Hello,

We make soft toys and pet goods, with our own cutting, sewing and assembly lines. Cat owners keep asking our dealers for prey that moves by itself, so we want a motion-activated plush mouse. We plan 200,000 a year. It sells as an impulse buy, so it has to be cheap to make.

A touch wakes it. It squeaks, dashes off at 0.3 m/s or more on a hard floor, then backs away on a curve, turning at least 90 degrees in one second of reversing. A second touch, or a few seconds, stops it. Carpet would be welcome but is not required.

With ears and tail it must stay within 190 x 65 x 60 mm, and under 70 g with its cell. It should feel soft all over. A cat may lean on it anywhere with 50 N, and hair must stay out of the works.

Power is one CR2450 cell (24.5 mm across, 5.0 mm high, 3 V, 0.6 Ah), which our dealers stock and the owner changes. Running draw is 0.09 W, and a cell should give 15 hours of play. Children live in these homes, so the cell compartment must meet UL 4200A: opened with a coin or tool, at no less than 0.5 N m and a 90 degree turn. We also need a way to switch it fully off for shipping.

Around us are moulders of plastics and rubber, die casters, press, spring and turning shops, wire formers, embroiderers, printers, board assemblers and traders in small motors.

Regards,
Product manager, pet goods

---

**Thirty milliamps to run on**

The power limit shapes this toy more than its size does. At 3 V, 0.09 W is 30 mA for motor and logic together. A fresh coin cell also has about 15 ohm of its own, so an ordinary toy motor would pull it down. I take a 6 x 12 mm coreless motor with a 40 ohm winding. It draws 25 mA at rated load. Stalled, behind a diode, it draws 2.8 V / 55 ohm = 50 mA, which the cell survives.

The rear wheels are 16 mm across. At 10,000 rpm, 0.3 m/s allows a reduction of at most 28:1, and I use most of that for torque. Two stages would need about 4.9:1 each, so a 44-tooth wheel of module 0.3, almost 7 mm in radius. The axle is 8 mm above the floor and the belly plate's top is at 3.2 mm, which leaves 4.8 mm. Three stages of 9:27, 9:27 and 10:27 give 24.3:1 with wheels of 4.23 mm radius, and they fit. A worm would save two gears, but it would lock when a cat shoves the toy, and its teeth would take the blow.

The motor gives 1.8 mN m/A. After 5 mA of its own losses, 20 mA x 1.8 x 24.3 x 0.73 makes about 0.63 mN m at the axle, or 0.08 N at the tyre. I estimate that rolling on a hard floor takes 0.2 mN m and 11 mA. The train is loaded lightly: even stalled, the axle gear, which carries the most, sees 1.43 mN m / 4.05 mm = 0.35 N on its teeth.

The gears alternate between acetal and nylon, so that unlike plastics run together. The two compound gears turn on 1 mm steel dowels held in an acetal case and lid. Case, lid and belly plate close the chamber against hair. The case is drawn along its axes, so one line of pull cores the motor's seat, the gear pins' seats and the axle bearing.

**A curve without a second motor**

Steering by a second motor would double the current to 50 mA, or 0.15 W. So the reversal itself has to steer. The front wheel sits in a knuckle that swings 20 degrees on a post of the chassis, with 5 mm of trail. Floor drag alone is a weak push for a greased post, so the front wheel's pin runs on past the wheel, and its far end rolls under a rail of the shell. Going forward, it rolls back against a stop that holds the wheel straight. In reverse it rolls ahead to the other stop.

With the wheel swung, the toy turns about a point 125 mm to the side of its centre line. The driven right wheel then runs at 112 mm radius and the left at 138 mm. On a solid axle one would have to slip by almost a quarter, so the left wheel turns freely and only the right one drives. All three wheels have stretched-on silicone tyres, for grip on slick floors.

The axle and the front pin are cold headed from 23MnB4 wire, in steps, so that each part passes freely to its own seat. At this volume heading beats turning, and it gives the head for nothing. The seats are knurled to hold in plastic bores.

**Keeping the cell from children**

The cell lies flat in the belly, where its 6 g keeps the weight low and the board fits above it. A door held by a captive screw would meet the rule, but it adds a part and a driving step to every toy. I choose a 27 mm bayonet door with a slot for a coin. Two lugs turn 100 degrees over the chassis floor, because play and ramps at the lugs let the door out about 8 degrees early. Two spring beams, left in the well's wall by windows, drop their teeth into notches of the door's rim.

Each tooth must lift 0.5 mm, which I estimate at 9.5 N. With 45 degree flanks and a friction of only 0.2, the door would open at 0.43 N m. So the flank that resists opening stands at 55 degrees. At the same friction a tooth then resists with 9.5 x 1.63 / 0.714 = 21.7 N. Two of them at 13.1 mm radius make 0.57 N m, and friction at the lugs adds about 0.05, so 0.62 N m in all. At a friction of 0.3 it takes 0.83 N m, a stiffer turn for the owner. The contacts play no part in the lock, so a weak cell spring cannot loosen the door.

A steel leaf presses the cell's small pole through the well's roof, and another presses the side of its can. Each leaf's foot is clamped between the board and a post by one of the board's two screws. The solder on its tab carries only current.

**What goes round it**

The housing is two ABS mouldings with 1.2 mm walls, parted at 12 mm above the floor. The chassis carries everything except the speaker. The shell closes over it with three screws from below: two at the rear, under the coat's hem, and one up through the hollow steering post. The 20 mm speaker is glued into a ring under 13 holes of 2.7 mm in the shell's crown.

The board is 32.5 x 28 mm. It carries the controller, an H-bridge and a spring vibration switch, which reports both touches. A slide switch in the plus lead cuts everything. Motor, switch and speaker have plugs of two, three and four poles, so they are hard to mix up. No wire crosses a moving joint, and a finger of the gear case keeps the motor's leads off the tyre.

The coat is three die-cut plush panels with a 4 mm pile, sewn inside out on the customer's own lines. The ears are folded fleece. The tail is suede cloth, and its root runs through the back seam into a slot of the housing. Under the toy, 1 mm felt is glued over the belly, the coat's hem and the door.

**Building it**

1. Motor, gears, axle and both rear wheels go together in the gear case.
2. The slide switch drops into its pocket, and the drive is screwed down over it; a shelf of the case backs the switch.
3. Knuckle, front pin and front wheel drop on their post.
4. The board is screwed on and the plugs go in. The speaker's leads are long enough for the shell to lie beside the chassis.
5. The shell is screwed on, the coat pulled over and glued at the hem, and the felt glued under the belly. The cell and the door, which already wears its own felt, follow.

The owner can change the cell. Nothing else inside the housing can be repaired without tearing the coat off, which I accept at this price.

**Against the brief**

- **Size:** met. About 169 mm from nose to tail, 59 mm across the ears and 50 mm high.
- **Mass:** met, estimated at under 60 g.
- **Speed:** met by calculation on a hard floor. 10,000 rpm / 24.3 on a 16 mm wheel is 0.34 m/s. At the estimated 11 mA, 2.8 V - 11 mA x 55 ohm leaves 2.2 V, enough for 11,600 rpm. At 25 mA it would be only 0.26 m/s, so the rolling drag must be measured.
- **Curve:** to be tested. At full speed, 0.34 m / 0.112 m is 3 radians in a second, far over 90 degrees, but starting and swinging the wheel take part of that second.
- **Running draw:** met while it runs. 25 mA plus 0.5 mA for the logic is 0.077 W. Short peaks go over: a stall takes 0.15 W, and a squeak of 12 mA during a start makes 0.11 W. Unless the buyer allows these, which is still to be asked, the squeak must end before the start and the stall needs a current limit.
- **15 hours of play:** to be tested. An estimated 18 mA average takes 270 mAh, 45 % of the cell. That is far above the current a CR2450 is rated to give continuously, and the rests between runs must make up for it. If they don't, the average draw must come down.
- **Cell door:** the coin slot is met, and so is the 90 degree turn: the lugs hold the door for 92 of their 100 degrees. With only 90 degrees of travel they would let it go after 82, and a child could get at the cell. The torque, 0.62 N m by the sum above, and the standard's drop and crush tests are to be tested.
- **50 N anywhere:** missed by calculation at the driven wheel's axle, and to be tested elsewhere. Right over the driven wheel, the axle's 1.2 mm neck sees 50 N x 2.35 mm / 0.17 mm³ = 690 MPa. Wire as headed would bend there, so the axle is hardened and tempered to a yield of at least 900 MPa. If the toy tilts onto the tyre's outer edge, the arm is 3.75 mm and the stress 1,100 MPa, so the neck must be made thicker before release. This neck is still the first thing to inspect.
- **Hair:** the gears are enclosed, but the axle's ends beside the wheels are not, nor are the front pin and knuckle above their slot. To be tested; where hair winds up, a guard must be added.
- **Touch and squeak:** the second touch has to be told from the gears' own chatter, and the squeak has to be heard through the plush. Both are to be tested. The stop after a few seconds is left to firmware, which isn't in the model yet.
- **Full switch-off:** met: the slide switch breaks the cell's plus lead.
- **Soft all over:** missed at the openings underneath, which must be made smaller unless the buyer accepts them, and not shown elsewhere. The back and sides are plush, but its 4 mm lies straight on hard ABS, so a sample must show whether it needs padding. Felt of 1 mm covers the belly and door, which would otherwise be bare plastic. It is left open at the wheels, round the door's edge, at the coin slot and for a fingertip, 14 mm wide, round the switch lever. It takes half of the 2 mm above the floor, so whether it drags on uneven tiles is to be tested.
- **Cost:** not costed. Tools, parts and assembly have to be priced at 200,000 a year.

Carpet stays a weakness. The belly's felt clears the floor by 1 mm, the switch lever by 1.5 mm, and only one wheel drives.

design.py (build123d, millimetres) builds the pieces and their assembly, and ends with product, the parts list, where each made piece names the folder of its shop programs. Its other words: bodies: what moves as one, the first standing still; joins: how the copies of a body hold; joints: a tree, each at 0 in the pose drawn; holds_by: the pair that keeps a setting, or hand, or load; flexible: thin and springy; stops: copies that meet at the end of a range; couples: gears, screws, belts and cables; rolls: how it runs on the floor; cables: drawn only; order: each copy with the way it comes from, and how far; show: about six seconds of the product at work; along: threaded on before the wire is fixed; in_place: wound, tied or threaded where it sits; carries: the load of its use; yearly: how many are made in a year; spec: the ratings, loads, sizes and flows of such a product; turn: leaves its place by turning; drives: what moves each axis. Part 1 of 2:

FILE: design.py
"""Motion-activated plush mouse for cats, coin-cell version. The nose points to -x, the left flank to -y."""
import functools
import math
from bisect import bisect

from build123d import *


# Body outline. Each line is two curves that meet at its crest:
# (crest x, size from the waist axis, bluntness of the snout, run ahead of the crest, run behind it, bluntness of the rump)
SNOUT_X, RUMP_X, WAIST_Z = -41.5, 47.5, 12
PLAN = (6, 28, 13, 33, 26, 17)
BACK = (14, 29.5, 10.5, 28, 22, 18)
BELLY = (7, 21, 15.5, 36, 26, 8.5)
FULL_ABOVE, FULL_BELOW = 2.2, 3  # 2 is an ellipse, more is squarer

# Coat
PILE = 4  # plush with its pile laid down
FELT_T, FELT_FINGER, FELT_COIN = 1, 14, (4, 17)  # felt under belly and door, open round the switch lever and at the coin slot
HEAD_SEAM_X, SEAM_GAP = -18, 0.04
SEAM_ALLOWANCE = 6  # cloth beyond each stitch line, which lies in the backing under the pile
EYE_X, EYE_SPREAD, EYE_D, EYE_T, EYE_SINK = -30, 41, 6.5, 1, 0.6
KNOT_D, KNOT_AHEAD, KNOT_ABOVE = 2, 0.6, 0.8
NOSE_D, NOSE_T, NOSE_SKIRT = 8.6, 1, 1.8
EAR_AT, EAR_SPLAY, EAR_LEAN = (-12, 12.2, 30.5), 35, 20
EAR_T, EAR_R, EAR_BACK, EAR_FLAP, EAR_FOLD = 1.5, 1.5, 9.5, 3.4, 202
EAR_CROWN, EAR_CORNER, EAR_SHOULDER, EAR_NECK = 21, 20.5, 14.5, 11  # height of the top edge, from the middle to the flap's edge
EAR_ROOT_BACK, EAR_ROOT_FRONT, EAR_ROOT_EDGE, EAR_ROOT_DIP = 0.6, -2.6, -1.5, 0.9  # under the pile; the flaps are tacked down on the tongue
EAR_TUCK, EAR_TUCK_W, EAR_TUCK_TURN = SEAM_ALLOWANCE + 5, EAR_BACK - 0.2, 45  # the ear's back runs on as a tongue along the backing and through the head seam
TAIL_AT, TAIL_RISE, TAIL_T, TAIL_LENGTH = (45, 0, 15.5), 3, 3, 78.5
TAIL_EDGE = [(0, 6), (30, 5.8), (52, 5), (69, 3.4), (77, 1.7)]  # (from the root, half width)
TAIL_TUCK, TAIL_PLAY = SEAM_ALLOWANCE + 3, 0.3  # its root runs on through pile and seam into a slot of the housing
TAPE_T, TAPE_R, TAPE_SINK = 0.5, 0.5, 0.2
TAG_X, TAG_LENGTH, TAG_W, TAG_CORNER = 38.5, 7, 7, 1  # tag and label lie against the right side of the rump
LABEL_X, LABEL_W, LABEL_ROOT, LABEL_R, LABEL_WRAP, LABEL_END = 44.2, 8, 1.2, 22, 50, 7
TAPE_RISE = PILE - TAPE_SINK - 2 * TAPE_R - TAPE_T  # both rise through the back seam from an allowance under the left flank
TAG_LEGS, TAG_TURNS = (SEAM_ALLOWANCE, TAPE_RISE, TAG_LENGTH), (90, -90)
LABEL_LEGS, LABEL_TURNS, LABEL_RADII = (SEAM_ALLOWANCE, TAPE_RISE, LABEL_ROOT, LABEL_END), (*TAG_TURNS, -LABEL_WRAP), (TAPE_R, TAPE_R, LABEL_R)

# Housing
WALL, GLUE_GAP, ROOT_R = 1.2, 0.05, 0.4
CORNER_R = WALL / 2  # inside corners of the housing's walls
FINE_DRAFT, DRAFT, WELL_DRAFT = 0.6, 1, 2
SHUT_OFF_DRAFT = 3  # where the halves of a mould shut on each other through a window
FLOOR_Z = 2
FLOOR_TOP = FLOOR_Z + WALL
OUTSIDE, INSIDE = PILE + GLUE_GAP, PILE + GLUE_GAP + WALL
MID_WALL = (OUTSIDE + INSIDE) / 2
GUIDE_XS, GUIDE_T, GUIDE_DEPTH, GUIDE_RISE = (-20, 8, 30), 1.1, 1.2, 1.5  # ribs that locate the shell
SCREW_D, PILOT_D, CLEAR_D, BOSS_D, HEAD_WELL_D, HEAD_BOSS_D = 1.7, 1.4, 1.9, 3.8, 3.8, 5.8
SHORT_SCREW, LONG_SCREW = 5, 10
REAR_SCREWS, REAR_HEAD_Z, REAR_TOP_Z = [(36, -8), (36, 8)], 10.8, 16.4  # under the hem
REAR_BOSS_CORE, PIVOT_BOSS_CORE = 9, 10
SPEAKER_X, SPEAKER_Z, SPEAKER_D, SPEAKER_OPEN, SPEAKER_H, SPEAKER_RING = 12, 32.5, 20, 16.8, 4, 1.8
SPEAKER_RIM, SPEAKER_RIM_H, SPEAKER_TRAY, SPEAKER_FLOOR, SPEAKER_CUP, SPEAKER_VENT = 1.6, 0.5, 2, 14.6, 10, 1.6
SPEAKER_TAG_Y = -(SPEAKER_FLOOR + SPEAKER_CUP) / 4
SOUND_HOLE_D, SOUND_PITCH = 2.7, 3.9

# Cell well and its bayonet door. It takes a coin, over 0.5 N m and a quarter turn to open: two spring beams of the well's wall
# hold their teeth in notches of the door's rim, and each must be lifted 0.5 mm with 9.5 N. The cell's contacts play no part in it.
CELL_D, CELL_H = 24.5, 5  # CR2450, IEC 60086
DOOR_X, DOOR_D, DOOR_T, DOOR_RIM, DOOR_PLAY, DOOR_LIFT = -3, 27, 2.6, 1, 0.2, 0.1
COIN_D, COIN_SLOT_W, COIN_SLOT_DEPTH = 23, 2, 1.7
CELL_Z = FLOOR_Z + DOOR_T
WELL_R, DOOR_BORE_R = CELL_D / 2 + 0.3, DOOR_D / 2 + DOOR_PLAY
WELL_STEP_Z, WELL_ROOF_Z = CELL_Z + DOOR_RIM + DOOR_LIFT, CELL_Z + CELL_H + 0.6
LUG_R, LUG_ARC, LUG_ENTRY, LUG_PLAY = 15, 24, 45, 2
DOOR_TURN, LUG_RAMP = 100, (1.4, 0.8)  # on this ramp the beams push a door that is barely turned out again
LUG_SHUT = LUG_ENTRY + DOOR_TURN
BEAM_AT, BEAM_SPAN, BEAM_H = 120, 16, 1.7
TOOTH_H, TOOTH_LAND, OPENING_FLANK = 0.5, 0.3, 55  # the other flank is at 45 degrees
LUG_ROOM_R, FLOOR_RIB, CROSS_RIB_X = LUG_R + 0.5, (WALL, 3), 10.7  # ribs stiffen the floor where the lugs' room cuts the well's wall
CELL_PADS, CELL_PAD_ARC = (163, 197), 6  # they back the cell against the plus contact
MINUS_WINDOW_X, MINUS_WINDOW, PLUS_WINDOW = -3.5, (10, 5.7), (4, 5.5)

# Drive: 9:27, 9:27 and 10:27 teeth give 24.3:1, or 0.34 m/s at 10,000 rpm
AXLE_X, TYRE_D, TYRE_W, TRACK = 20, 16, 4, 26
WHEEL_SLOT = (16, 5.6)
HUB_D, HUB_BOSS_D, HUB_BOSS, HUB_WALL, TYRE_STRETCH, TREAD_GROOVES = 12.4, 4, 0.3, 1, 0.6, 24
BEAD_H, BEAD_ROOT, BEAD_TOP = 0.5, 1.6, 0.9  # a ring on each rear hub keeps its tyre on
AXLE_D, GEAR_SEAT_D, JOURNAL_D, HUB_SEAT_D = 2, 1.7, 1.5, 1.2  # the axle steps down, so that each part passes freely to its own seat
HEAD_D, HEAD_H, KNURL_GRIP, END_PLAY, LEAD_IN = 3, 0.7, 0.08, 0.2, 0.3
GEAR_SEAT_L, HUB_FLOOR = 1.2, 0.8  # the gear is 0.4 in mesh before its press begins; the driven hub bottoms on the axle's end
GEAR_PLAY, AXLE_PLAY, WHEEL_PLAY = 0.05, 0.1, 0.15  # on the diameter; with all play against it a mesh keeps a contact ratio of 1.1
MODULE, SHIFT, PINION_ADDENDUM, BACKLASH, PRESSURE_ANGLE = 0.3, 0.4, 0.9, 0.06, 20
PINION_DEDENDUM = 1.4  # the pinions' round roots stay clear of the wheels' tips when the nylon has swollen
PINION_TEETH, LAST_PINION_TEETH, WHEEL_TEETH = 9, 10, 27
WHEEL_FACE, PINION_FACE, MOTOR_PINION_FACE, GEAR_STEP, ROOT_ROUND = 1.5, 2.1, 2.8, 1.9, 0.08
WEB_R, WEB_SINK, GEAR_HUB_WALL, THRUST_RING = 2.75, 0.4, 0.7, 0.1  # each wheel is gated in its sunk web and runs on its hub
GATE_RELIEF = 0.5  # case and lid are grooved opposite a web, so that the stub of its gate runs free
FIRST_WHEEL_FACE = 1.3  # narrower, to clear the stub of the second gear's gate
GEAR_PIN_D, GEAR_PIN_L, GEAR_PIN_Y, PIN_GRIP, PIN_PLAY = 1, 10, 0.1, 0.02, 0.02  # tight in the case, a slip fit in the lid
PIN_END_ROOM = 0.4  # the pins are pressed to height; the room under them takes the 0.25 by which an ISO 2338 pin may be long
MOTOR_D, MOTOR_L, MOTOR_SHAFT_D, MOTOR_SHAFT_L = 6, 12, 0.8, 4
MOTOR_SLEEVE, MOTOR_SEAT, MOTOR_GRIP, MOTOR_SLIT = 8, 6, 0.08, (1.2, 6)
PINION_GRIP, CRUSH, CRUSH_R = 0.015, 0.05, 0.2  # the pinion's bore and its ribs
KEEPER, KEEPER_GAP, KEEPER_ABOVE = (1.2, 3.5), 0.4, 2  # a rib of the shell behind the motor
CASE_Y, LID_Y, CASE_END_Y, CASE_ROOM_R, CASE_WALL = 1.6, 8.6, -10.5, 4.7, 1.1
AXLE_SLEEVE_D, AXLE_RELIEF_D, AXLE_BEARING_L, PINION_HOLE_D = 5, 2.8, 1.8, 3.9
PIN_BOSS_D, PIN_BOSS_L, THRUST_BOSS_D, FIRST_WHEEL_ROOM_R = 4.2, 2.6, 3, 4.4
GEAR_Y, AXLE_GEAR_Y = CASE_Y + WALL + END_PLAY, LID_Y - END_PLAY - WHEEL_FACE
SHELF_X, SHELF_T = 15.5, 1.1  # a shelf of the case backs the slide switch
LEAD_REST_AT, LEAD_REST, LEAD_REST_Y = (16.5, 17.2), (2.2, 1.3), -15  # a finger of the case keeps the motor's leads off the tyre
LID_PEGS, LID_SCREW, PEG_D, PEG_GRIP, PEG_L, PEG_BOSS_D = [(16.6, 14), (26.6, 22.7)], (31, 13.6), 1.3, 0.1, 2.5, 3.4  # round pegs crush the flats of six-sided holes
FOOT_Z, FOOT_T, FOOT_GUSSET, FOOT_END_X, FOOT_HOLE, FOOT_SCREWS = 7.8, 1.7, 6.2, 31, 2, [(28.5, -2.2), (28.5, -7.6)]
TOE_SCREW, TOE_ROOT_X, TOE_CORNER = (11.9, 6.7), 12.6, (9.9, 5.6)  # a third foot, ahead of the axle


def polar(centre, radius, angle):
    return (centre[0] + radius * math.cos(math.radians(angle)), centre[1] + radius * math.sin(math.radians(angle)))


AXLE = (AXLE_X, TYRE_D / 2)  # the four axes of the drive, as (x, z)
LAST_MESH, MIDDLE_MESH, FIRST_MESH = 35, 85, 150  # direction of each next axis
SECOND_GEAR = polar(AXLE, MODULE * (LAST_PINION_TEETH + WHEEL_TEETH) / 2, LAST_MESH)
FIRST_GEAR = polar(SECOND_GEAR, MODULE * (PINION_TEETH + WHEEL_TEETH) / 2, MIDDLE_MESH)
MOTOR = polar(FIRST_GEAR, MODULE * (PINION_TEETH + WHEEL_TEETH) / 2, FIRST_MESH)
AXLE_START_Y = -(TRACK + TYRE_W) / 2 - END_PLAY
AXLE_STEPS = [(d, end_y - AXLE_START_Y) for d, end_y in (  # (diameter, where it ends from the head)
    (AXLE_D, AXLE_GEAR_Y), (GEAR_SEAT_D, AXLE_GEAR_Y + GEAR_SEAT_L), (JOURNAL_D, -CASE_END_Y), (HUB_SEAT_D, (TRACK + TYRE_W) / 2 - HUB_FLOOR))]

# Front wheel: its pin turns in a swinging knuckle, and the pin's far end rolls under a rail of the shell.
# Going forward it rolls back to the straight stop; in reverse it rolls ahead to the other, for a curve of 125 mm radius.
FRONT_X, FRONT_D, FRONT_W = -24, 10, 3
FRONT_HUB_D, FRONT_BOSS_D, FRONT_STRETCH = 7.2, 3, 0.35  # its rubber tyre holds the curve on a slick floor
TRAIL, PIVOT_Y, STEER = 5, 5, 20
PIVOT = (FRONT_X - TRAIL, PIVOT_Y)
PIVOT_D, PIVOT_HEAD_Z, PIVOT_SEAT_Z, PIVOT_TOP_Z, PIVOT_BOSS_D = 3.9, 3.8, 5, 9.6, 5
KNUCKLE_D, KNUCKLE_Z, KNUCKLE_PLAY, ARM_HALF, ARM_END, ARM_LOW_Z, ARM_TOP_Z = 6.2, 5.3, 0.25, 0.8, 6.8, 3.4, 7.5
FRONT_PIN_Y, FRONT_PIN_L = PIVOT_Y + ARM_HALF + END_PLAY / 2, 13.6
FRONT_JOURNAL_D, FRONT_SEAT_D, FRONT_END_D = 1.8, 1.5, 1.3
FRONT_PIN_STEPS = [(FRONT_JOURNAL_D, FRONT_PIN_Y - FRONT_W / 2 - END_PLAY), (FRONT_SEAT_D, FRONT_PIN_Y + FRONT_W / 2), (FRONT_END_D, FRONT_PIN_L)]
STOP_D, STOP_Y, STOP_TOP_Z, SLOT_PLAY = 2.2, -6.7, 5.6, 0.7
RAIL_AT, RAIL = (-25.9, -5.7, (FRONT_D + FRONT_END_D) / 2 + 0.05), (5.4, 1.8)

# Electrics
SWITCH_AT, SWITCH_FACE_Z, SWITCH_BODY, SWITCH_TRAVEL, SWITCH_WINDOW = (14.8, -4.3), 4.5, (8.5, 3.7, 3.5), 2, 7
SWITCH_LEVER, SWITCH_PITCH, SWITCH_PIN_L = 3, 2.5, 3.2  # the lever stands 0.5 out of the belly
SWITCH_POCKET, SWITCH_PLAY = 3.1, 0.2
SWITCH_BACK_Z = SWITCH_FACE_Z + SWITCH_BODY[2]
BOARD_Z, BOARD_T, BOARD_X, BOARD_W, BOARD_CORNER, BOARD_HOLE = 16, 1, (-19.5, 13), 28, 2, 2
MINUS_X, PLUS_X = -13.8, 5.4  # each of the board's two screws also clamps the foot of a contact on its post
BOARD_SCREWS = [(MINUS_X, 0), (PLUS_X, 0)]
BOARD_RESTS, BOARD_REST_D = [(-9, -8.5), (7, -4.7), (3.5, 8.5)], 2
CONTACT_T, CONTACT_R, CONTACT_W = 0.2, 0.8, 4.5
TAB_W, TAB_PROUD, TAB_AHEAD, TAB_SLOT = 2.4, 0.8, 3.8, (1, 2.9)  # the solder tab, ahead of the screw
TAB_SLOTS = [(x - TAB_AHEAD + TAB_SLOT[0] / 2 - 0.15, y) for x, y in BOARD_SCREWS]
MINUS_TURNS, PLUS_TURNS, PLUS_KNEE_Z = (90, -32, 62), (90, -100, 55), CELL_Z + 3
SENSOR_AT, SENSOR_D, SENSOR_L, SENSOR_PITCH, SENSOR_LEAD = (-4, 10.5), 3.2, 9, 1.8, 0.4
WIRE_D, LEAD_HOLE = 0.8, 0.6
SOCKET_END, SOCKET_W, SOCKET_H, SOCKET_WALL, SOCKET_FLOOR, SOCKET_KEY, MATED_H = 1.5, 3.2, 4.2, 0.45, 1, 1.2, 5.7  # PicoBlade 53047 and 51021
POLE_PITCH, POLE_OFFSET, POLE_D, POLE_HOLE, POLE_L = 1.25, 0.45, 0.35, 0.5, 2.3
SOCKETS = {"switch": ((9, -5), 90, 3), "motor": ((8.5, -11), 0, 2), "speaker": ((-7.3, -11), 0, 4)}  # middle of the pins, turn, poles
WIRED_POLES = {"switch": (0, 1), "motor": (0, 1), "speaker": (1, 2)}  # the others stay empty

MIN_Z = (Align.CENTER, Align.CENTER, Align.MIN)
MAX_Z = (Align.CENTER, Align.CENTER, Align.MAX)


# ---------------------------------------------------------------- body form
@functools.cache
def outline(line, inset):
    """Points on one outline of the body, moved in by inset."""
    crest, size, snout, ahead, behind, rump = line
    arcs = (Edge.make_bezier((SNOUT_X, 0), (SNOUT_X, snout), (crest - ahead, size), (crest, size)),
            Edge.make_bezier((crest, size), (crest + behind, size), (RUMP_X, rump), (RUMP_X, 0)))
    spots = [arc.position_at(k / 120) + arc.tangent_at(k / 120).cross(Vector(0, 0, inset)) for arc in arcs for k in range(121)]
    return [p.X for p in spots], [p.Y for p in spots]


def size_at(line, x, inset):
    xs, sizes = outline(line, inset)
    k = bisect(xs, x)
    return sizes[k - 1] + (sizes[k] - sizes[k - 1]) * (x - xs[k - 1]) / (xs[k] - xs[k - 1])


def body_point(x, angle, inset=0):
    """A point of the cross-section at x; angle 0 is the right flank, 90 the back."""
    c, s = math.cos(math.radians(angle)), math.sin(math.radians(angle))
    line, full = (BACK, FULL_ABOVE) if s > 0 else (BELLY, FULL_BELOW)
    r = (abs(c) ** full + abs(s) ** full) ** (-1 / full)
    return Vector(x, size_at(PLAN, x, inset) * r * c, WAIST_Z + size_at(line, x, inset) * r * s)


@functools.cache
def body_form(inset):
    """The egg-shaped body, inset below the tips of the fur."""
    middle, half = (SNOUT_X + RUMP_X) / 2, (RUMP_X - SNOUT_X) / 2 - inset
    sections = []
    for step in range(6, 175, 8):
        points = [body_point(middle - half * math.cos(math.radians(step)), angle, inset) for angle in range(-90, 270, 15)]
        sections.append(Wire([Edge.make_spline(points, periodic=True, parameters=list(range(len(points) + 1)))]))
    return Solid.make_loft(sections)


def on_coat(x, angle):
    """The plane that touches the fur there, its x toward the tail and its z outward."""
    point = body_point(x, angle)
    along, around = body_point(x + 0.2, angle) - body_point(x - 0.2, angle), body_point(x, angle + 1) - body_point(x, angle - 1)
    return Plane(point, x_dir=along, z_dir=around.cross(along))


# ---------------------------------------------------------------- moulding features
def peg(at, d, length, way=(0, 0, 1), draft=DRAFT):
    """A round boss or core pin, d across at its root."""
    plane = Plane(at, z_dir=way)
    if not draft:
        return Solid.make_cylinder(d / 2, length, plane)
    return Solid.make_cone(d / 2, d / 2 - length * math.tan(math.radians(draft)), length, plane)


def rib(plane, long, wide, high, draft=DRAFT):
    """A drafted block that stands on the plane."""
    lean = 2 * high * math.tan(math.radians(draft))
    return Solid.make_loft([Wire.make_rect(long, wide, plane), Wire.make_rect(long - lean, wide - lean, plane.offset(high))], ruled=True)


def ring_part(section, start, arc):
    """A section of (radius, z) corners, turned part of the way about the z axis."""
    return Solid.revolve(Face(Wire.make_polygon([(r, 0, z) for r, z in section])).rotate(Axis.Z, start), arc, Axis.Z)


def rooted_rib(middle, thick, high):
    """The section of a drafted rib on the chassis floor, in the xz plane: its roots are rounded, and run out in a foot inside the floor."""
    half, lean = thick / 2, high * math.tan(math.radians(DRAFT))
    side = [(half + ROOT_R + 0.1, -WALL / 2), (half + ROOT_R + 0.1, 0), (half, 0), (half - lean, high)]
    section = Face(Wire.make_polygon([(middle + x, 0, FLOOR_TOP + z) for x, z in side + [(-x, z) for x, z in side[::-1]]]))
    return section.fillet_2d(ROOT_R, [v for v in section.vertices() if abs(abs(v.X - middle) - half) < 0.001])


def sector(inner, outer, z, high, start, arc):
    return ring_part([(inner, z), (outer, z), (outer, z + high), (inner, z + high)], start, arc)


def radial_prism(section, angle, inner, outer):
    """A section of (anticlockwise, z) corners, drawn outward at that angle about the z axis."""
    return Solid.extrude(Face(Wire.make_polygon([(inner, y, z) for y, z in section])), (outer - inner, 0, 0)).rotate(Axis.Z, angle)


def lead_in(at, d, way):
    """The 30 degree mouth of a bore that runs that way."""
    return peg(at, d + 2 * LEAD_IN * math.tan(math.radians(30)), LEAD_IN + 0.05, way, 30)


def across(xz, y):
    return (xz[0], y, xz[1])


def side_plane(y):
    """A sketch plane along the body, with coordinates (x, z) and its normal to the left."""
    return Plane.XZ.offset(-y)


def strip_side(legs, turns, t, radii):
    """Side view of a bent strip that starts along x: straight legs, with a bend of that inner radius between each two."""
    under, over, at, heading = [], [], (0, 0), 0
    for leg, turn, r in zip(legs, (*turns, 0), (*radii, 0)):
        end = polar(at, leg, heading)
        under.append(Edge.make_line(at, end))
        over.append(Edge.make_line(polar(at, t, heading + 90), polar(end, t, heading + 90)))
        if turn:
            side, reach = (90, r + t) if turn > 0 else (-90, r)
            centre = polar(end, reach, heading + side)
            for edges, radius in ((under, reach), (over, 2 * r + t - reach)):
                edges.append(Edge.make_three_point_arc(*(polar(centre, radius, heading - side + turn * k / 2) for k in range(3))))
            at, heading = polar(centre, reach, heading - side + turn), heading + turn
    ends = [Edge.make_line((0, 0), (0, t)), Edge.make_line(end, polar(end, t, heading + 90))]
    return Face(Wire.combine(under + over + ends)[0])


# ---------------------------------------------------------------- coat
def coat_panel(x0, x1, y0, y1):
    """A panel as sewn, turned and glued on, its pile sheared level with the belly. The allowances, turned in under the backing, are not drawn"""
    with BuildPart() as panel:
        add(body_form(0))
        add(Solid.make_box(x1 - x0, y1 - y0, 60, Plane((x0, y0, FLOOR_Z))), mode=Mode.INTERSECT)
        add(body_form(PILE), mode=Mode.SUBTRACT)
    return panel.part


def make_face_panel():
    return coat_panel(-60, HEAD_SEAM_X - SEAM_GAP / 2, -40, 40)  # the pile is drawn as a smooth layer


def make_left_flank():
    return coat_panel(HEAD_SEAM_X + SEAM_GAP / 2, 60, -40, -SEAM_GAP / 2)


def make_right_flank():
    return coat_panel(HEAD_SEAM_X + SEAM_GAP / 2, 60, SEAM_GAP / 2, 40)


def ear_fold_edges(share):
    """Root and top of the ear, that share of the way round a fold."""
    rise = (1 - math.cos(math.radians(EAR_FOLD * share))) / (1 - math.cos(math.radians(EAR_FOLD)))
    root = EAR_ROOT_BACK + (EAR_ROOT_FRONT - EAR_ROOT_BACK) * rise - EAR_ROOT_DIP * math.sin(math.pi * share)
    return root, EAR_CORNER + (EAR_SHOULDER - EAR_CORNER) * share ** 1.7


def make_ear():
    """Fleece with both edges folded forward until they nearly meet; y runs up the ear, z is its front."""
    def fold_plane(share):
        turn = math.radians(EAR_FOLD * share)
        inward = Vector(-math.sin(turn), 0, math.cos(turn))
        return Plane(Vector(EAR_BACK / 2, 0, EAR_R + EAR_T) - inward * (EAR_R + EAR_T), x_dir=(math.cos(turn), 0, math.sin(turn)), z_dir=inward)

    sections = []
    for k in range(9):
        root, top = ear_fold_edges(k / 8)
        sections.append(Wire.make_polygon([fold_plane(k / 8).from_local_coords(p) for p in ((0, root, 0), (0, top, 0), (0, top, EAR_T), (0, root, EAR_T))]))
    with BuildPart() as ear:
        with BuildSketch():
            with BuildLine():
                Polyline((EAR_BACK / 2, EAR_CORNER), (EAR_BACK / 2, EAR_ROOT_BACK), (-EAR_BACK / 2, EAR_ROOT_BACK), (-EAR_BACK / 2, EAR_CORNER))
                ThreePointArc((-EAR_BACK / 2, EAR_CORNER), (0, EAR_CROWN), (EAR_BACK / 2, EAR_CORNER))
            make_face()
        extrude(amount=EAR_T, dir=(0, 0, 1))
        fold = add(Solid.make_loft(sections))
        with BuildSketch(fold_plane(1)):
            Polygon((0, EAR_ROOT_FRONT), (EAR_FLAP, EAR_ROOT_EDGE), (EAR_FLAP, EAR_NECK), (0, EAR_SHOULDER), align=None)
        flap = extrude(amount=EAR_T)
        mirror([fold, flap], Plane.YZ)
        with BuildSketch(Plane((0, EAR_ROOT_BACK + EAR_T, 0), x_dir=(0, -1, 0), z_dir=(-1, 0, 0))):  # the tongue
            add(strip_side((EAR_T, EAR_TUCK), (EAR_TUCK_TURN,), EAR_T, (EAR_R,)))
        extrude(amount=EAR_TUCK_W / 2, both=True)
    return ear.part


def make_tail():
    with BuildPart() as tail:
        with BuildSketch():
            with BuildLine():
                edge = Spline(*TAIL_EDGE)
                mirror(edge, Plane.XZ)
                (root, wide), (end, narrow) = TAIL_EDGE[0], TAIL_EDGE[-1]
                ThreePointArc((end, narrow), (TAIL_LENGTH, 0), (end, -narrow))
                Polyline((root, wide), (-TAIL_TUCK, wide), (-TAIL_TUCK, -wide), (root, -wide))
            make_face()
        extrude(amount=TAIL_T, dir=(0, 0, 1))
    return tail.part


def make_nose():
    with BuildPart() as nose:
        for radius, mode in ((NOSE_D / 2, Mode.ADD), (NOSE_D / 2 - NOSE_T, Mode.SUBTRACT)):
            Sphere(radius, arc_size1=0, align=MIN_Z, mode=mode)
            Cylinder(radius, NOSE_SKIRT, align=MAX_Z, mode=mode)
    return nose.part


def make_nose_padding():
    with BuildPart() as padding:
        Sphere(NOSE_D / 2 - NOSE_T, arc_size1=0, align=MIN_Z)
    return padding.part


def make_eye():
    with BuildPart() as eye:
        Cylinder(EYE_D / 2, EYE_T, align=MIN_Z)
    return eye.part


def make_eye_knot():
    with BuildPart() as knot:
        Sphere(KNOT_D / 2, arc_size1=0, align=MIN_Z)
    return knot.part


def make_tag():
    with BuildPart() as tag:
        with BuildSketch(Plane.XZ):
            add(strip_side(TAG_LEGS, TAG_TURNS, TAPE_T, (TAPE_R, TAPE_R)))
        extrude(amount=TAG_W / 2, both=True)
        corners = tag.edges().filter_by(Axis.Z).group_by(Axis.X)
        fillet(corners[0] + corners[-1], TAG_CORNER)
    return tag.part


def make_care_label():
    with BuildPart() as label:
        with BuildSketch(Plane.XZ):
            add(strip_side(LABEL_LEGS, LABEL_TURNS, TAPE_T, LABEL_RADII))
        extrude(amount=LABEL_W / 2, both=True)
    return label.part


# ---------------------------------------------------------------- housing
def guide_planes(z):
    """Where the guide ribs meet the inside of the wall, x pointing inward."""
    for x in GUIDE_XS:
        for side in (-1, 1):
            slope = size_at(PLAN, x + 0.5, INSIDE) - size_at(PLAN, x - 0.5, INSIDE)
            yield Plane((x, side * size_at(PLAN, x, INSIDE), z), x_dir=(slope, -side, 0), z_dir=(0, 0, 1))


def foot_underside(y):
    return FOOT_Z + abs(CASE_Y - y) * math.tan(math.radians(FINE_DRAFT))


def swung(x, y):
    """Where a point that swings with the knuckle lies in reverse."""
    return polar(PIVOT, math.hypot(x - PIVOT[0], y - PIVOT[1]), math.degrees(math.atan2(y - PIVOT[1], x - PIVOT[0])) - STEER)


def front_slot():
    """Corners of the room that the front wheel sweeps."""
    front, rear, half = FRONT_X - FRONT_D / 2 - 0.2, FRONT_X + FRONT_D / 2 + 0.2, FRONT_W / 2 + SLOT_PLAY
    return [swung(front, half), swung(front, -half), swung(rear, -half), (rear, -half), (rear, half), (front, half)]


def tail_slot(way):
    """Room for the tail's seam allowance: the shell's part of it (1) or the chassis's (-1), which widens toward the rim."""
    x, _, z = TAIL_AT
    end = z + way * (TAIL_EDGE[0][1] + 2 * TAIL_PLAY)
    return rib(Plane((x - TAIL_TUCK / 2, 0, end), x_dir=(1, 0, 0), z_dir=(0, 0, -way)), TAIL_TUCK + 2, TAIL_T + TAIL_PLAY, abs(end - WAIST_Z) + 1, -3)


def door_bore():
    return peg((DOOR_X, 0, WELL_STEP_Z), 2 * DOOR_BORE_R + 0.02, WELL_STEP_Z, (0, 0, -1), -SHUT_OFF_DRAFT)


def cell_room():
    room = peg((DOOR_X, 0, WELL_STEP_Z), 2 * WELL_R, WELL_ROOF_Z - WELL_STEP_Z, draft=SHUT_OFF_DRAFT)
    return room.fillet(CORNER_R, room.faces().sort_by(Axis.Z)[-1].edges())


def tub_room():
    room = body_form(INSIDE).split(Plane.XY.offset(FLOOR_TOP))
    return room.fillet(CORNER_R, room.faces().sort_by(Axis.Z)[0].edges())


def tooth_section(top, depth):
    """The lock's tooth or its notch, from the level top to that depth under the door's rim; z is 0 on the rim."""
    steep = math.tan(math.radians(OPENING_FLANK))  # the door opens clockwise, against the anticlockwise flank
    return [(side * (TOOTH_LAND / 2 + (TOOTH_H + z) / slope), z) for side, slope, z in ((1, steep, top), (1, steep, -depth), (-1, 1, -depth), (-1, 1, top))]


def make_chassis():
    roof_top, well = WELL_ROOF_Z + WALL, (DOOR_X, 0, 0)
    with BuildPart() as chassis:
        # tub
        add(body_form(OUTSIDE))
        with Locations((0, 0, FLOOR_Z)):
            Box(120, 80, WAIST_Z - FLOOR_Z, align=MIN_Z, mode=Mode.INTERSECT)
        add(tub_room(), mode=Mode.SUBTRACT)
        # rear screw bosses and guide ribs, trimmed to the wall
        root_z = FLOOR_TOP - WALL / 2
        inner = [peg((x, y, WAIST_Z), HEAD_BOSS_D, WAIST_Z - root_z, (0, 0, -1), -WELL_DRAFT) for x, y in REAR_SCREWS]
        inner += [rib(plane, 2 * (GUIDE_DEPTH + 0.4), GUIDE_T + 0.2, WAIST_Z - root_z, FINE_DRAFT) for plane in guide_planes(root_z)]
        inner.append(Solid.extrude(Pos(0, TOE_SCREW[1]) * rooted_rib(CROSS_RIB_X, *FLOOR_RIB), (0, PLAN[1], 0)))  # from the gear case's front foot to the wall
        add([solid & body_form(MID_WALL) for solid in inner])
        for plane in guide_planes(WAIST_Z):
            add(rib(plane.shift_origin(plane.origin + plane.x_dir * (GUIDE_DEPTH / 2 + 0.25)), GUIDE_DEPTH, GUIDE_T, GUIDE_RISE))
        for x, y in REAR_SCREWS:
            add(peg((x, y, WAIST_Z), BOSS_D + 0.3, REAR_TOP_Z - WAIST_Z))
            add(peg((x, y, REAR_HEAD_Z), HEAD_WELL_D, REAR_HEAD_Z, (0, 0, -1), -DRAFT), mode=Mode.SUBTRACT)
            add(peg((x, y, REAR_TOP_Z), CLEAR_D, REAR_TOP_Z - REAR_HEAD_Z, (0, 0, -1), FINE_DRAFT), mode=Mode.SUBTRACT)
        # the block for the slide switch, and the tail's slot
        long, wide, _ = SWITCH_BODY
        add(rib(Plane((*SWITCH_AT, FLOOR_TOP)), wide + SWITCH_PLAY + 2 * WALL, long + SWITCH_PLAY + 2 * WALL, SWITCH_POCKET))
        add(tail_slot(-1), mode=Mode.SUBTRACT)
        # cell well
        floor_rib = rooted_rib(LUG_ROOM_R + ROOT_R + FLOOR_RIB[0] / 2, *FLOOR_RIB)
        with Locations(well):
            add(peg((0, 0, FLOOR_TOP), 2 * (DOOR_BORE_R + WALL), WELL_STEP_Z + WALL - FLOOR_TOP, draft=WELL_DRAFT))
            for side in (0, 180):  # room for the door's lugs, open upward for the core, and their entry notches
                entry = side + LUG_ENTRY - LUG_ARC / 2 - LUG_PLAY
                add(Solid.revolve(floor_rib.rotate(Axis.Z, entry - LUG_ARC / 2), DOOR_TURN + 1.5 * LUG_ARC + LUG_PLAY, Axis.Z))
                add(sector(DOOR_BORE_R - 1, LUG_ROOM_R, FLOOR_TOP, 5, entry, DOOR_TURN + LUG_ARC + 2 * LUG_PLAY), mode=Mode.SUBTRACT)
                add(sector(DOOR_BORE_R - 1, LUG_R + 0.3, FLOOR_Z, WALL, entry, LUG_ARC + 2 * LUG_PLAY), mode=Mode.SUBTRACT)
            add(peg((0, 0, WELL_STEP_Z), 2 * DOOR_BORE_R, roof_top - WELL_STEP_Z, draft=WELL_DRAFT))
        add([door_bore(), cell_room()], mode=Mode.SUBTRACT)
        # the slide switch's pocket and window
        add(rib(Plane((*SWITCH_AT, SWITCH_FACE_Z)), wide + SWITCH_PLAY, long + SWITCH_PLAY, SWITCH_POCKET, -DRAFT), mode=Mode.SUBTRACT)
        add(rib(Plane((*SWITCH_AT, FLOOR_Z)), wide - 0.1, SWITCH_WINDOW, SWITCH_FACE_Z - FLOOR_Z, -DRAFT), mode=Mode.SUBTRACT)
        # the door's lock: a window leaves a spring beam of the wall on each side, with a tooth under its middle
        for angle in (BEAM_AT, BEAM_AT + 180):
            window = Plane((*polar(well, WELL_R, angle), WELL_STEP_Z + BEAM_H), x_dir=(*polar((0, 0), 1, angle), 0), z_dir=(0, 0, 1))
            add(rib(window, 2 * (WELL_R - math.sqrt(WELL_R ** 2 - BEAM_SPAN ** 2 / 4) + 0.3), BEAM_SPAN, CELL_H, -DRAFT), mode=Mode.SUBTRACT)
            with Locations((DOOR_X, 0, CELL_Z + DOOR_RIM)):
                add(radial_prism(tooth_section(DOOR_LIFT, TOOTH_H), angle, WELL_R + 0.05, DOOR_BORE_R - 0.1))
        # pads behind the cell, with a lead-in
        pad = [(CELL_D / 2, WELL_ROOF_Z), (CELL_D / 2 + 0.03, PLUS_KNEE_Z), (WELL_R + 0.1, WELL_STEP_Z + 0.1), (WELL_R + 0.1, WELL_ROOF_Z)]
        with Locations(well):
            add([ring_part(pad, angle - CELL_PAD_ARC / 2, CELL_PAD_ARC) for angle in CELL_PADS])
        # windows for the two contacts
        with BuildSketch(Plane.XY.offset(WELL_ROOF_Z)):
            with Locations((MINUS_WINDOW_X, 0)):
                RectangleRounded(*MINUS_WINDOW, 1)
        extrude(amount=WALL, mode=Mode.SUBTRACT)
        add(rib(Plane((DOOR_X + WELL_R + 0.6, 0, CELL_Z + DOOR_RIM - 0.3)), *PLUS_WINDOW, roof_top, -DRAFT), mode=Mode.SUBTRACT)
        # rests and posts for the board, bosses for the gear case
        add([peg((x, y, BOARD_Z), BOARD_REST_D, BOARD_Z - roof_top, (0, 0, -1), -DRAFT) for x, y in BOARD_RESTS])
        posts = [((x, y, BOARD_Z - CONTACT_T), roof_top) for x, y in BOARD_SCREWS] + [((x, y, foot_underside(y)), FLOOR_TOP) for x, y in FOOT_SCREWS]
        for top, base in posts:
            add(peg(top, BOSS_D, top[2] - base, (0, 0, -1), -DRAFT))
            fillet(chassis.edges().filter_by(GeomType.CIRCLE).filter_by(lambda e: (e.arc_center - Vector(*top[:2], base)).length < 0.01), ROOT_R)
            add(peg(top, PILOT_D, SHORT_SCREW - 0.4, (0, 0, -1), FINE_DRAFT), mode=Mode.SUBTRACT)
        toe = (*TOE_SCREW, foot_underside(TOE_SCREW[1]))
        add(peg(toe, BOSS_D, toe[2] - FLOOR_TOP, (0, 0, -1), -DRAFT))
        add(peg(toe, PILOT_D, SHORT_SCREW - 0.3, (0, 0, -1), FINE_DRAFT), mode=Mode.SUBTRACT)
        # hollow steering pivot, and a stop on each side of the front pin
        add(peg((*PIVOT, FLOOR_TOP), HEAD_BOSS_D, PIVOT_SEAT_Z - FLOOR_TOP))
        add(peg((*PIVOT, PIVOT_SEAT_Z), PIVOT_D, PIVOT_TOP_Z - PIVOT_SEAT_Z, draft=FINE_DRAFT))
        add(peg((*PIVOT, FLOOR_Z), HEAD_WELL_D, PIVOT_HEAD_Z - FLOOR_Z), mode=Mode.SUBTRACT)
        add(peg((*PIVOT, PIVOT_TOP_Z), CLEAR_D, PIVOT_TOP_Z - PIVOT_HEAD_Z, (0, 0, -1), FINE_DRAFT), mode=Mode.SUBTRACT)
        for at in ((FRONT_X + (FRONT_END_D + STOP_D) / 2, STOP_Y), swung(FRONT_X - (FRONT_END_D + STOP_D) / 2, STOP_Y)):
            add(peg((*at, FLOOR_TOP), STOP_D + 0.02, STOP_TOP_Z - FLOOR_TOP, draft=FINE_DRAFT))
        # wheel slots
        with BuildSketch(Plane.XY.offset(FLOOR_Z)):
            Polygon(*front_slot(), align=None)
            with Locations((AXLE_X, -TRACK / 2), (AXLE_X, TRACK / 2)):
                RectangleRounded(*WHEEL_SLOT, 1.5)
        extrude(amount=WALL, mode=Mode.SUBTRACT)
    return chassis.part


def sound_holes():
    rings = [(0, 0)] + [polar((0, 0), r, a + turn) for r, turn in ((SOUND_PITCH, 0), (SOUND_PITCH * math.sqrt(3), 30)) for a in range(0, 360, 60)]
    return [(SPEAKER_X + x, y) for x, y in rings]


def make_shell():
    with BuildPart() as shell:
        add(body_form(OUTSIDE))
        with Locations((0, 0, WAIST_Z)):
            Box(120, 80, 40, align=MIN_Z, mode=Mode.INTERSECT)
        add(body_form(INSIDE), mode=Mode.SUBTRACT)
        # screw bosses, the front pin's rail, the motor's keeper and the speaker's ring, trimmed to the wall
        bosses = [((x, y, REAR_TOP_Z), BOSS_D, REAR_BOSS_CORE) for x, y in REAR_SCREWS] + [((*PIVOT, PIVOT_TOP_Z), PIVOT_BOSS_D, PIVOT_BOSS_CORE)]
        inner = [peg(at, d, 30, draft=-FINE_DRAFT) for at, d, _ in bosses]
        keeper = (MOTOR[0], CASE_Y - MOTOR_L - KEEPER_GAP - KEEPER[1] / 2, MOTOR[1] + KEEPER_ABOVE)
        inner += [rib(Plane(at), *section, 25, -FINE_DRAFT) for at, section in ((RAIL_AT, RAIL), (keeper, KEEPER))]
        ring_foot = (SPEAKER_X, 0, SPEAKER_Z - SPEAKER_RING)
        ring = peg(ring_foot, SPEAKER_D + 2.4, 10, draft=-DRAFT) - peg(ring_foot, SPEAKER_D + 0.25, SPEAKER_RING)
        inner.append(ring - peg((SPEAKER_X, 0, SPEAKER_Z), SPEAKER_OPEN + 1, 10))
        add([solid & body_form(MID_WALL) for solid in inner])
        *_, within_ring, inside, _ = shell.faces().filter_by(GeomType.BSPLINE).sort_by(SortBy.AREA)
        fillet([edge for root in inside.inner_wires() for edge in root.edges()] + within_ring.edges(), CORNER_R)  # the roots of them all
        for at, _, depth in bosses:
            add(peg(at, PILOT_D, depth, draft=FINE_DRAFT), mode=Mode.SUBTRACT)
        add([peg((x, y, SPEAKER_Z + 1.5), SOUND_HOLE_D, 6, draft=0) for x, y in sound_holes()], mode=Mode.SUBTRACT)
        add(tail_slot(1), mode=Mode.SUBTRACT)
    return shell.part


def make_cell_door():
    """Its lugs lie on its own x axis."""
    run, rise = LUG_RAMP
    ramp = [(-run, WALL), (run / 2, WALL), (run / 2, WALL + 1.5 * rise)]
    with BuildPart() as door:
        for side in (0, 180):
            add(sector(WELL_R, LUG_R, WALL, DOOR_T - WALL, side - LUG_ARC / 2, LUG_ARC))
            add(radial_prism(ramp, side + LUG_ARC / 2, WELL_R - 1, LUG_R + 1), mode=Mode.SUBTRACT)
        Cylinder(DOOR_D / 2, DOOR_T + DOOR_RIM, align=MIN_Z)
        chamfer(door.edges().sort_by(Axis.Z)[0], LEAD_IN)
        with Locations((0, 0, DOOR_T)):
            Cylinder(WELL_R, DOOR_RIM, align=MIN_Z, mode=Mode.SUBTRACT)
        fillet(door.edges().filter_by(GeomType.CIRCLE).filter_by_position(Axis.Z, DOOR_T, DOOR_T).sort_by(SortBy.RADIUS)[0], ROOT_R)
        with Locations((0, 0, DOOR_T + DOOR_RIM)):  # notches for the lock's teeth
            add([radial_prism(tooth_section(0.1, TOOTH_H + 0.05), side + BEAM_AT - LUG_SHUT, WELL_R - 0.5, LUG_R) for side in (0, 180)], mode=Mode.SUBTRACT)
        with BuildSketch(Plane((0, 0, COIN_SLOT_DEPTH - COIN_D / 2), z_dir=(*polar((0, 0), 1, -LUG_SHUT), 0))):  # across the body when shut
            Circle(COIN_D / 2)
        extrude(amount=COIN_SLOT_W / 2, both=True, mode=Mode.SUBTRACT)
    return door.part


def make_belly_felt():
    """It covers the belly and the coat's hem. Its hole for the door clears the lugs, and runs into the front wheel's slot."""
    with BuildPart() as felt:
        add(body_form(PILE / 2))
        with Locations((0, 0, FLOOR_Z - FELT_T)):
            Box(120, 80, FELT_T, align=MIN_Z, mode=Mode.INTERSECT)
        with BuildSketch(Plane.XY.offset(FLOOR_Z - FELT_T)):
            Polygon(*front_slot(), align=None)
            with Locations((DOOR_X, 0)):
                Circle(LUG_ROOM_R + 1)
            with Locations(SWITCH_AT):
                RectangleRounded(FELT_FINGER, FELT_FINGER, 1.5)
            with Locations((AXLE_X, -TRACK / 2), (AXLE_X, TRACK / 2)):
                RectangleRounded(*WHEEL_SLOT, 1.5)
        extrude(amount=FELT_T, mode=Mode.SUBTRACT)
    return felt.part


def make_door_felt():
    """Its slot lies across the body, as the coin slot does when the door is shut."""
    with BuildPart() as felt:
        Cylinder(DOOR_D / 2 - 0.5, FELT_T, align=MAX_Z)
        Box(*FELT_COIN, FELT_T, align=MAX_Z, mode=Mode.SUBTRACT)
    return felt.part

# ---------------------------------------------------------------- drive
def gear_outline(teeth, shift):
    """Involute teeth, the first on +x. Pinions are shifted out, their tips topped and their roots deepened; wheels are shifted in."""
    angle = math.radians(PRESSURE_ANGLE)
    pitch = MODULE * teeth / 2
    addendum, dedendum = (PINION_ADDENDUM, PINION_DEDENDUM) if shift > 0 else (1, 1.25)
    base, root, tip = pitch * math.cos(angle), pitch + MODULE * (shift - dedendum), pitch + MODULE * (shift + addendum)
    thick = MODULE * (math.pi / 2 + 2 * shift * math.tan(angle)) - BACKLASH / 2

    def half_angle(r):
        roll = math.acos(min(base / r, 1))
        return math.degrees(thick / (2 * pitch) + math.tan(angle) - angle - math.tan(roll) + roll)

    edges = []
    for k in range(teeth):
        middle = 360 * k / teeth
        rise, fall = ([polar((0, 0), r, middle + side * half_angle(r)) for r in (root + ROOT_ROUND, base, (base + tip) / 2, tip)] for side in (-1, 1))
        edges += [Edge.make_line(*rise[:2]), Edge.make_three_point_arc(*rise[1:]), Edge.make_line(rise[3], fall[3]),
                  Edge.make_three_point_arc(*fall[:0:-1]), Edge.make_line(fall[1], fall[0]),
                  Edge.make_three_point_arc(fall[0], polar((0, 0), root, middle + 180 / teeth), polar((0, 0), root + ROOT_ROUND, middle + 360 / teeth - half_angle(root)))]
    return Face(Wire(edges))


def spur_gear(stages, bore):
    """Stages of (teeth, shift, face width), one on the other."""
    with BuildPart() as gear:
        z = 0
        for teeth, shift, face in stages:
            with BuildSketch(Plane.XY.offset(z)):
                add(gear_outline(teeth, shift))
            extrude(amount=face)
            z += face
        Hole(bore / 2)
    return gear.part


def bore_mouths(part, bore):
    """Both edges of a bore along z, the lower first."""
    return part.edges().filter_by(GeomType.CIRCLE).filter_by(lambda e: e.is_closed and abs(e.radius - bore / 2) < 0.005).sort_by(Axis.Z)


def gear_wheel(pinion_teeth, bore, mouth, mouth_size, face=WHEEL_FACE):
    """A wheel, with its pinion if it has one. Its back is sunk to a web for the gate, and its hub stands out there as a thrust ring."""
    stages = [(WHEEL_TEETH, -SHIFT, face)] + [(pinion_teeth, SHIFT, WHEEL_FACE + PINION_FACE - face)] * bool(pinion_teeth)
    with BuildPart() as gear:
        add(spur_gear(stages, bore))
        Cylinder(WEB_R, WEB_SINK, align=MIN_Z, mode=Mode.SUBTRACT)
        with BuildSketch(Plane.XY.offset(-THRUST_RING)):
            Circle(bore / 2 + GEAR_HUB_WALL)
            Circle(bore / 2, mode=Mode.SUBTRACT)
        extrude(amount=THRUST_RING + WEB_SINK)
        chamfer(bore_mouths(gear, bore)[mouth], mouth_size)
    return gear.part


def make_pinion():
    """The bore is a light press that spares the hub; three narrow ribs in it crush, and hold even if it comes out wide. It goes on flush with the shaft's end."""
    bore = MOTOR_SHAFT_D - PINION_GRIP
    with BuildPart() as pinion:
        add(spur_gear([(PINION_TEETH, SHIFT, MOTOR_PINION_FACE)], bore))
        chamfer(bore_mouths(pinion, bore)[0], bore / 10)
        with Locations((0, 0, MOTOR_SHAFT_D / 10)), PolarLocations(MOTOR_SHAFT_D / 2 - CRUSH + CRUSH_R, 3, 60):
            Cylinder(CRUSH_R, MOTOR_PINION_FACE - MOTOR_SHAFT_D / 10, align=MIN_Z)
    return pinion.part


def make_first_gear():
    return gear_wheel(PINION_TEETH, GEAR_PIN_D + GEAR_PLAY, 0, 0.15, FIRST_WHEEL_FACE)


def make_second_gear():
    return gear_wheel(LAST_PINION_TEETH, GEAR_PIN_D + GEAR_PLAY, 0, 0.15)


def make_axle_gear():
    return gear_wheel(0, GEAR_SEAT_D - KNURL_GRIP, -1, (AXLE_D - GEAR_SEAT_D + KNURL_GRIP) / 2)  # its mouth seats on the axle's shoulder


def gate_relief(at, bore, way):
    """The groove in a wall that a wheel's web faces, sunk that way. The land inside it carries the hub."""
    return peg(at, 2 * WEB_R + 0.2, GATE_RELIEF, way) - peg(at, bore + 2 * GEAR_HUB_WALL, GATE_RELIEF, way, -DRAFT)


def relief_pad(at, way):
    """It stands behind a gate's groove, and keeps the wall's thickness there."""
    return peg(at, 2 * (WEB_R + WALL), GATE_RELIEF, way, 30)


def case_outline(radius):
    """The room of the gear train, radius round its four axes."""
    with BuildSketch(mode=Mode.PRIVATE) as sketch:
        Polygon(AXLE, SECOND_GEAR, FIRST_GEAR, MOTOR, align=None)
        offset(amount=radius)
    return sketch.sketch.face()


def make_gear_case():
    inner_y, left, right = CASE_Y + WALL, (0, -1, 0), (0, 1, 0)
    depth, reach = LID_Y - inner_y, CASE_Y - CASE_END_Y
    with BuildPart() as case:
        # gear chamber, open toward the lid
        with BuildSketch(side_plane(CASE_Y)):
            add(case_outline(CASE_ROOM_R + CASE_WALL + 0.1))
        extrude(amount=CASE_Y - LID_Y, taper=FINE_DRAFT)
        with BuildSketch(side_plane(LID_Y)):
            add(case_outline(CASE_ROOM_R + 0.05))
        extrude(amount=depth, taper=FINE_DRAFT, mode=Mode.SUBTRACT)
        for at in (*LID_PEGS, LID_SCREW):
            add(peg(across(at, CASE_Y), PEG_BOSS_D + 0.25, LID_Y - CASE_Y, right))
        add(peg(across(LID_SCREW, LID_Y), PILOT_D, depth, left, FINE_DRAFT), mode=Mode.SUBTRACT)
        with BuildSketch(side_plane(LID_Y)):
            with Locations(*LID_PEGS):
                RegularPolygon((PEG_D - PEG_GRIP) / 2, 6, major_radius=False)
        extrude(amount=PEG_L + 0.3, mode=Mode.SUBTRACT)
        for at in LID_PEGS:
            add([lead_in(across(at, LID_Y), PEG_D - PEG_GRIP, left), peg(across(at, CASE_Y), PEG_D, depth - PEG_L - 0.3, right)], mode=Mode.SUBTRACT)
        # the second gear's hub runs on a boss round its pin, which is cut back for the first gear's wheel
        add(peg(across(SECOND_GEAR, inner_y), THRUST_BOSS_D, GEAR_STEP, right) - peg(across(FIRST_GEAR, inner_y), 2 * FIRST_WHEEL_ROOM_R, depth, right, -DRAFT))
        # the chassis closes the chamber under the axle gear
        with BuildSketch(side_plane(CASE_Y)):
            with Locations((AXLE_X, FLOOR_TOP + 0.1)):
                Rectangle(12, 3, align=(Align.CENTER, Align.MAX))
        extrude(amount=CASE_Y - LID_Y, taper=-FINE_DRAFT, mode=Mode.SUBTRACT)
        add(rib(Plane((AXLE_X, inner_y, FLOOR_TOP), x_dir=(1, 0, 0), z_dir=right), 6, 3.5, depth, -FINE_DRAFT), mode=Mode.SUBTRACT)
        # sleeves for motor and axle, the web between them and the foot
        add(peg(across(MOTOR, CASE_Y), MOTOR_D + 2.5, MOTOR_SLEEVE, left, FINE_DRAFT))
        add(peg(across(AXLE, CASE_Y), AXLE_SLEEVE_D, reach, left, FINE_DRAFT))
        add(rib(Plane((AXLE_X, CASE_Y, (AXLE[1] + MOTOR[1]) / 2), x_dir=(1, 0, 0), z_dir=left), 1.1, MOTOR[1] - AXLE[1], MOTOR_SLEEVE, FINE_DRAFT))
        foot = Plane(((AXLE_X + FOOT_END_X) / 2, CASE_Y, FOOT_Z + FOOT_T / 2), x_dir=(1, 0, 0), z_dir=left)
        add(rib(foot, FOOT_END_X - AXLE_X, FOOT_T, reach, FINE_DRAFT))
        add(rib(Plane((AXLE_X + FOOT_GUSSET / 2, CASE_Y, FOOT_Z), x_dir=(1, 0, 0), z_dir=left), FOOT_GUSSET, FOOT_T + 0.5, reach, FINE_DRAFT))
        heel_x, (toe_x, toe_y) = AXLE_X - CASE_ROOM_R - CASE_WALL / 2, TOE_CORNER
        toe = rib(Plane(((toe_x + heel_x) / 2, CASE_Y, FOOT_Z + FOOT_T / 2), x_dir=(1, 0, 0), z_dir=right), heel_x - toe_x, FOOT_T, LID_Y - CASE_Y, FINE_DRAFT)
        add(toe.split(Plane((TOE_ROOT_X, CASE_Y, 0), z_dir=(toe_y - CASE_Y, TOE_ROOT_X - toe_x, 0))))  # its corner clears the plus contact
        # the shelf behind the slide switch, and the rest for the motor's leads
        shelf_end = AXLE_X - AXLE_RELIEF_D / 2 - 0.2
        add(rib(Plane(((SHELF_X + shelf_end) / 2, CASE_Y, SWITCH_BACK_Z + SHELF_T / 2), x_dir=(1, 0, 0), z_dir=left), shelf_end - SHELF_X, SHELF_T, CASE_Y - SWITCH_AT[1] + SWITCH_BODY[0] / 2, FINE_DRAFT))
        add(rib(Plane(across(LEAD_REST_AT, CASE_Y), x_dir=(1, 0, 0), z_dir=left), *LEAD_REST, CASE_Y - LEAD_REST_Y, FINE_DRAFT))
        # the first gear's gate runs over a groove
        add(relief_pad(across(FIRST_GEAR, CASE_Y), left))
        add(gate_relief(across(FIRST_GEAR, inner_y), GEAR_PIN_D + GEAR_PLAY, left), mode=Mode.SUBTRACT)
        # seats and bearings
        for at, mouth_y in ((FIRST_GEAR, inner_y), (SECOND_GEAR, inner_y + GEAR_STEP)):
            add(peg(across(at, CASE_Y), PIN_BOSS_D, PIN_BOSS_L, left))
            seat, floor_y = GEAR_PIN_D - PIN_GRIP, GEAR_PIN_Y - PIN_END_ROOM
            add([peg(across(at, floor_y), seat, mouth_y - floor_y, right, 0), lead_in(across(at, mouth_y), seat, left)], mode=Mode.SUBTRACT)
        add(peg(across(MOTOR, CASE_Y), MOTOR_D - MOTOR_GRIP, MOTOR_SEAT, left, 0), mode=Mode.SUBTRACT)
        add(peg(across(MOTOR, CASE_Y - MOTOR_SEAT), MOTOR_D - MOTOR_GRIP, MOTOR_SLEEVE - MOTOR_SEAT, left, -WELL_DRAFT), mode=Mode.SUBTRACT)  # lead-in
        slit = Plane((MOTOR[0], CASE_Y - MOTOR_SLEEVE, MOTOR[1] + MOTOR_D / 2), x_dir=(1, 0, 0), z_dir=right)
        add(rib(slit, MOTOR_SLIT[0], MOTOR_D, MOTOR_SLIT[1], FINE_DRAFT), mode=Mode.SUBTRACT)  # the split sleeve springs on the can
        add(peg(across(MOTOR, CASE_Y), PINION_HOLE_D, WALL, right, 0), mode=Mode.SUBTRACT)
        add(peg(across(AXLE, inner_y), AXLE_RELIEF_D, inner_y - CASE_END_Y - AXLE_BEARING_L - LEAD_IN, left, FINE_DRAFT), mode=Mode.SUBTRACT)
        add([peg(across(AXLE, CASE_END_Y), AXLE_D + AXLE_PLAY, 3, right, 0), lead_in(across(AXLE, CASE_END_Y), AXLE_D + AXLE_PLAY, right)], mode=Mode.SUBTRACT)
        for x, y in (*FOOT_SCREWS, TOE_SCREW):
            add(peg((x, y, FOOT_Z - 1), FOOT_HOLE, FOOT_T + 1.2, draft=0), mode=Mode.SUBTRACT)
    return case.part


def make_gear_lid():
    left, right = (0, -1, 0), (0, 1, 0)
    with BuildPart() as lid:
        with BuildSketch(side_plane(LID_Y)):
            add(case_outline(CASE_ROOM_R + CASE_WALL))
            with Locations(*LID_PEGS, LID_SCREW):
                Circle(PEG_BOSS_D / 2)
            with Locations((AXLE_X, FLOOR_TOP + 0.2)):
                Rectangle(12, 3, align=(Align.CENTER, Align.MAX), mode=Mode.SUBTRACT)
        extrude(amount=-WALL)
        add(peg(across(AXLE, LID_Y), HUB_BOSS_D, -CASE_END_Y - LID_Y, right))
        add(relief_pad(across(AXLE, LID_Y + WALL), right))
        add(gate_relief(across(AXLE, LID_Y), GEAR_SEAT_D, right), mode=Mode.SUBTRACT)  # for the axle gear's gate
        thrust_y = GEAR_Y + WHEEL_FACE + PINION_FACE + END_PLAY / 2
        add(peg(across(FIRST_GEAR, LID_Y), THRUST_BOSS_D, LID_Y - thrust_y, left))  # thrust boss for the first gear
        for at in LID_PEGS:
            add(peg(across(at, LID_Y), PEG_D, PEG_L - LEAD_IN, left, 0))
            add(peg(across(at, LID_Y - PEG_L + LEAD_IN), PEG_D, LEAD_IN, left, 30))
        for at, mouth_y in ((FIRST_GEAR, thrust_y), (SECOND_GEAR, LID_Y)):  # blind seats trap the gears' pins
            add(peg(across(at, LID_Y), 2.8, -CASE_END_Y - LID_Y + 0.15, right))
            seat, floor_y = GEAR_PIN_D + PIN_PLAY, GEAR_PIN_Y + GEAR_PIN_L + 0.05
            add([peg(across(at, mouth_y), seat, floor_y - mouth_y, right, 0), lead_in(across(at, mouth_y), seat, right)], mode=Mode.SUBTRACT)
        for at, d in ((AXLE, JOURNAL_D + AXLE_PLAY), (LID_SCREW, CLEAR_D - 0.1)):
            add(peg(across(at, LID_Y), d, 2, right, 0), mode=Mode.SUBTRACT)
        add(lead_in(across(AXLE, LID_Y), JOURNAL_D + AXLE_PLAY, right), mode=Mode.SUBTRACT)
    return lid.part


def shank_outline(steps):
    """(radius, z) corners of a pin's shank from under its head: each step is a 45 degree cone, and the tip is chamfered."""
    corners = [(steps[0][0] / 2, 0)]
    for (d, end), (next_d, _) in zip(steps, steps[1:]):
        corners += [(d / 2, end), (next_d / 2, end + (d - next_d) / 2)]
    d, end = steps[-1]
    return corners + [(d / 2, end - 0.2), (d / 2 - 0.2, end), (0, end)]


def headed_pin(steps):
    with BuildPart() as pin:
        with BuildSketch(Plane.XZ):
            Polygon((0, 0), *shank_outline(steps), align=None)
        revolve(axis=Axis.Z)
        Cylinder(HEAD_D / 2, HEAD_H, align=MAX_Z)
        fillet(pin.faces().sort_by(Axis.Z)[0].edges(), 0.25)
    return pin.part


def make_axle():
    return headed_pin(AXLE_STEPS)  # knurled under its gear and its driven wheel, then hardened and tempered


def make_front_pin():
    return headed_pin(FRONT_PIN_STEPS)  # knurled under the wheel


def bead(d):
    """The ring that stands on a seat of that diameter."""
    half = [(d / 2 - 0.1, BEAD_ROOT / 2), (d / 2, BEAD_ROOT / 2), (d / 2 + BEAD_H, BEAD_TOP / 2)]
    return ring_part(half + [(r, -z) for r, z in half[::-1]], 0, 360)


def wheel_hub(d, width, boss_d, boss, bore, mouth, floor=0):
    """Bead, rim, web and boss about the middle plane. The boss stands out toward +z, where the bore has its mouth."""
    with BuildPart() as hub:
        Cylinder(d / 2, width)
        chamfer(hub.edges().filter_by(GeomType.CIRCLE), LEAD_IN)
        for side in (-1, 1):
            with BuildSketch(Plane((0, 0, side * HUB_WALL / 2), z_dir=(0, 0, side))):
                Circle(d / 2 - HUB_WALL)
                Circle(boss_d / 2, mode=Mode.SUBTRACT)
            extrude(amount=width, mode=Mode.SUBTRACT)
            fillet(hub.edges().filter_by_position(Axis.Z, side * HUB_WALL / 2, side * HUB_WALL / 2), ROOT_R)
        Cylinder(boss_d / 2, width / 2 + boss, align=MIN_Z)
        with Locations((0, 0, width / 2 + boss)):
            Hole(bore / 2, width + boss - floor)
        chamfer(bore_mouths(hub, bore)[-1], mouth)
        if not floor:
            chamfer(bore_mouths(hub, bore)[0], mouth)
        add(bead(d))
    return hub.part


def make_driven_hub():
    return wheel_hub(HUB_D, TYRE_W, HUB_BOSS_D, HUB_BOSS, HUB_SEAT_D - KNURL_GRIP, LEAD_IN, HUB_FLOOR)


def make_free_hub():
    return wheel_hub(HUB_D, TYRE_W, HUB_BOSS_D, HUB_BOSS, AXLE_D + WHEEL_PLAY, 0.15)
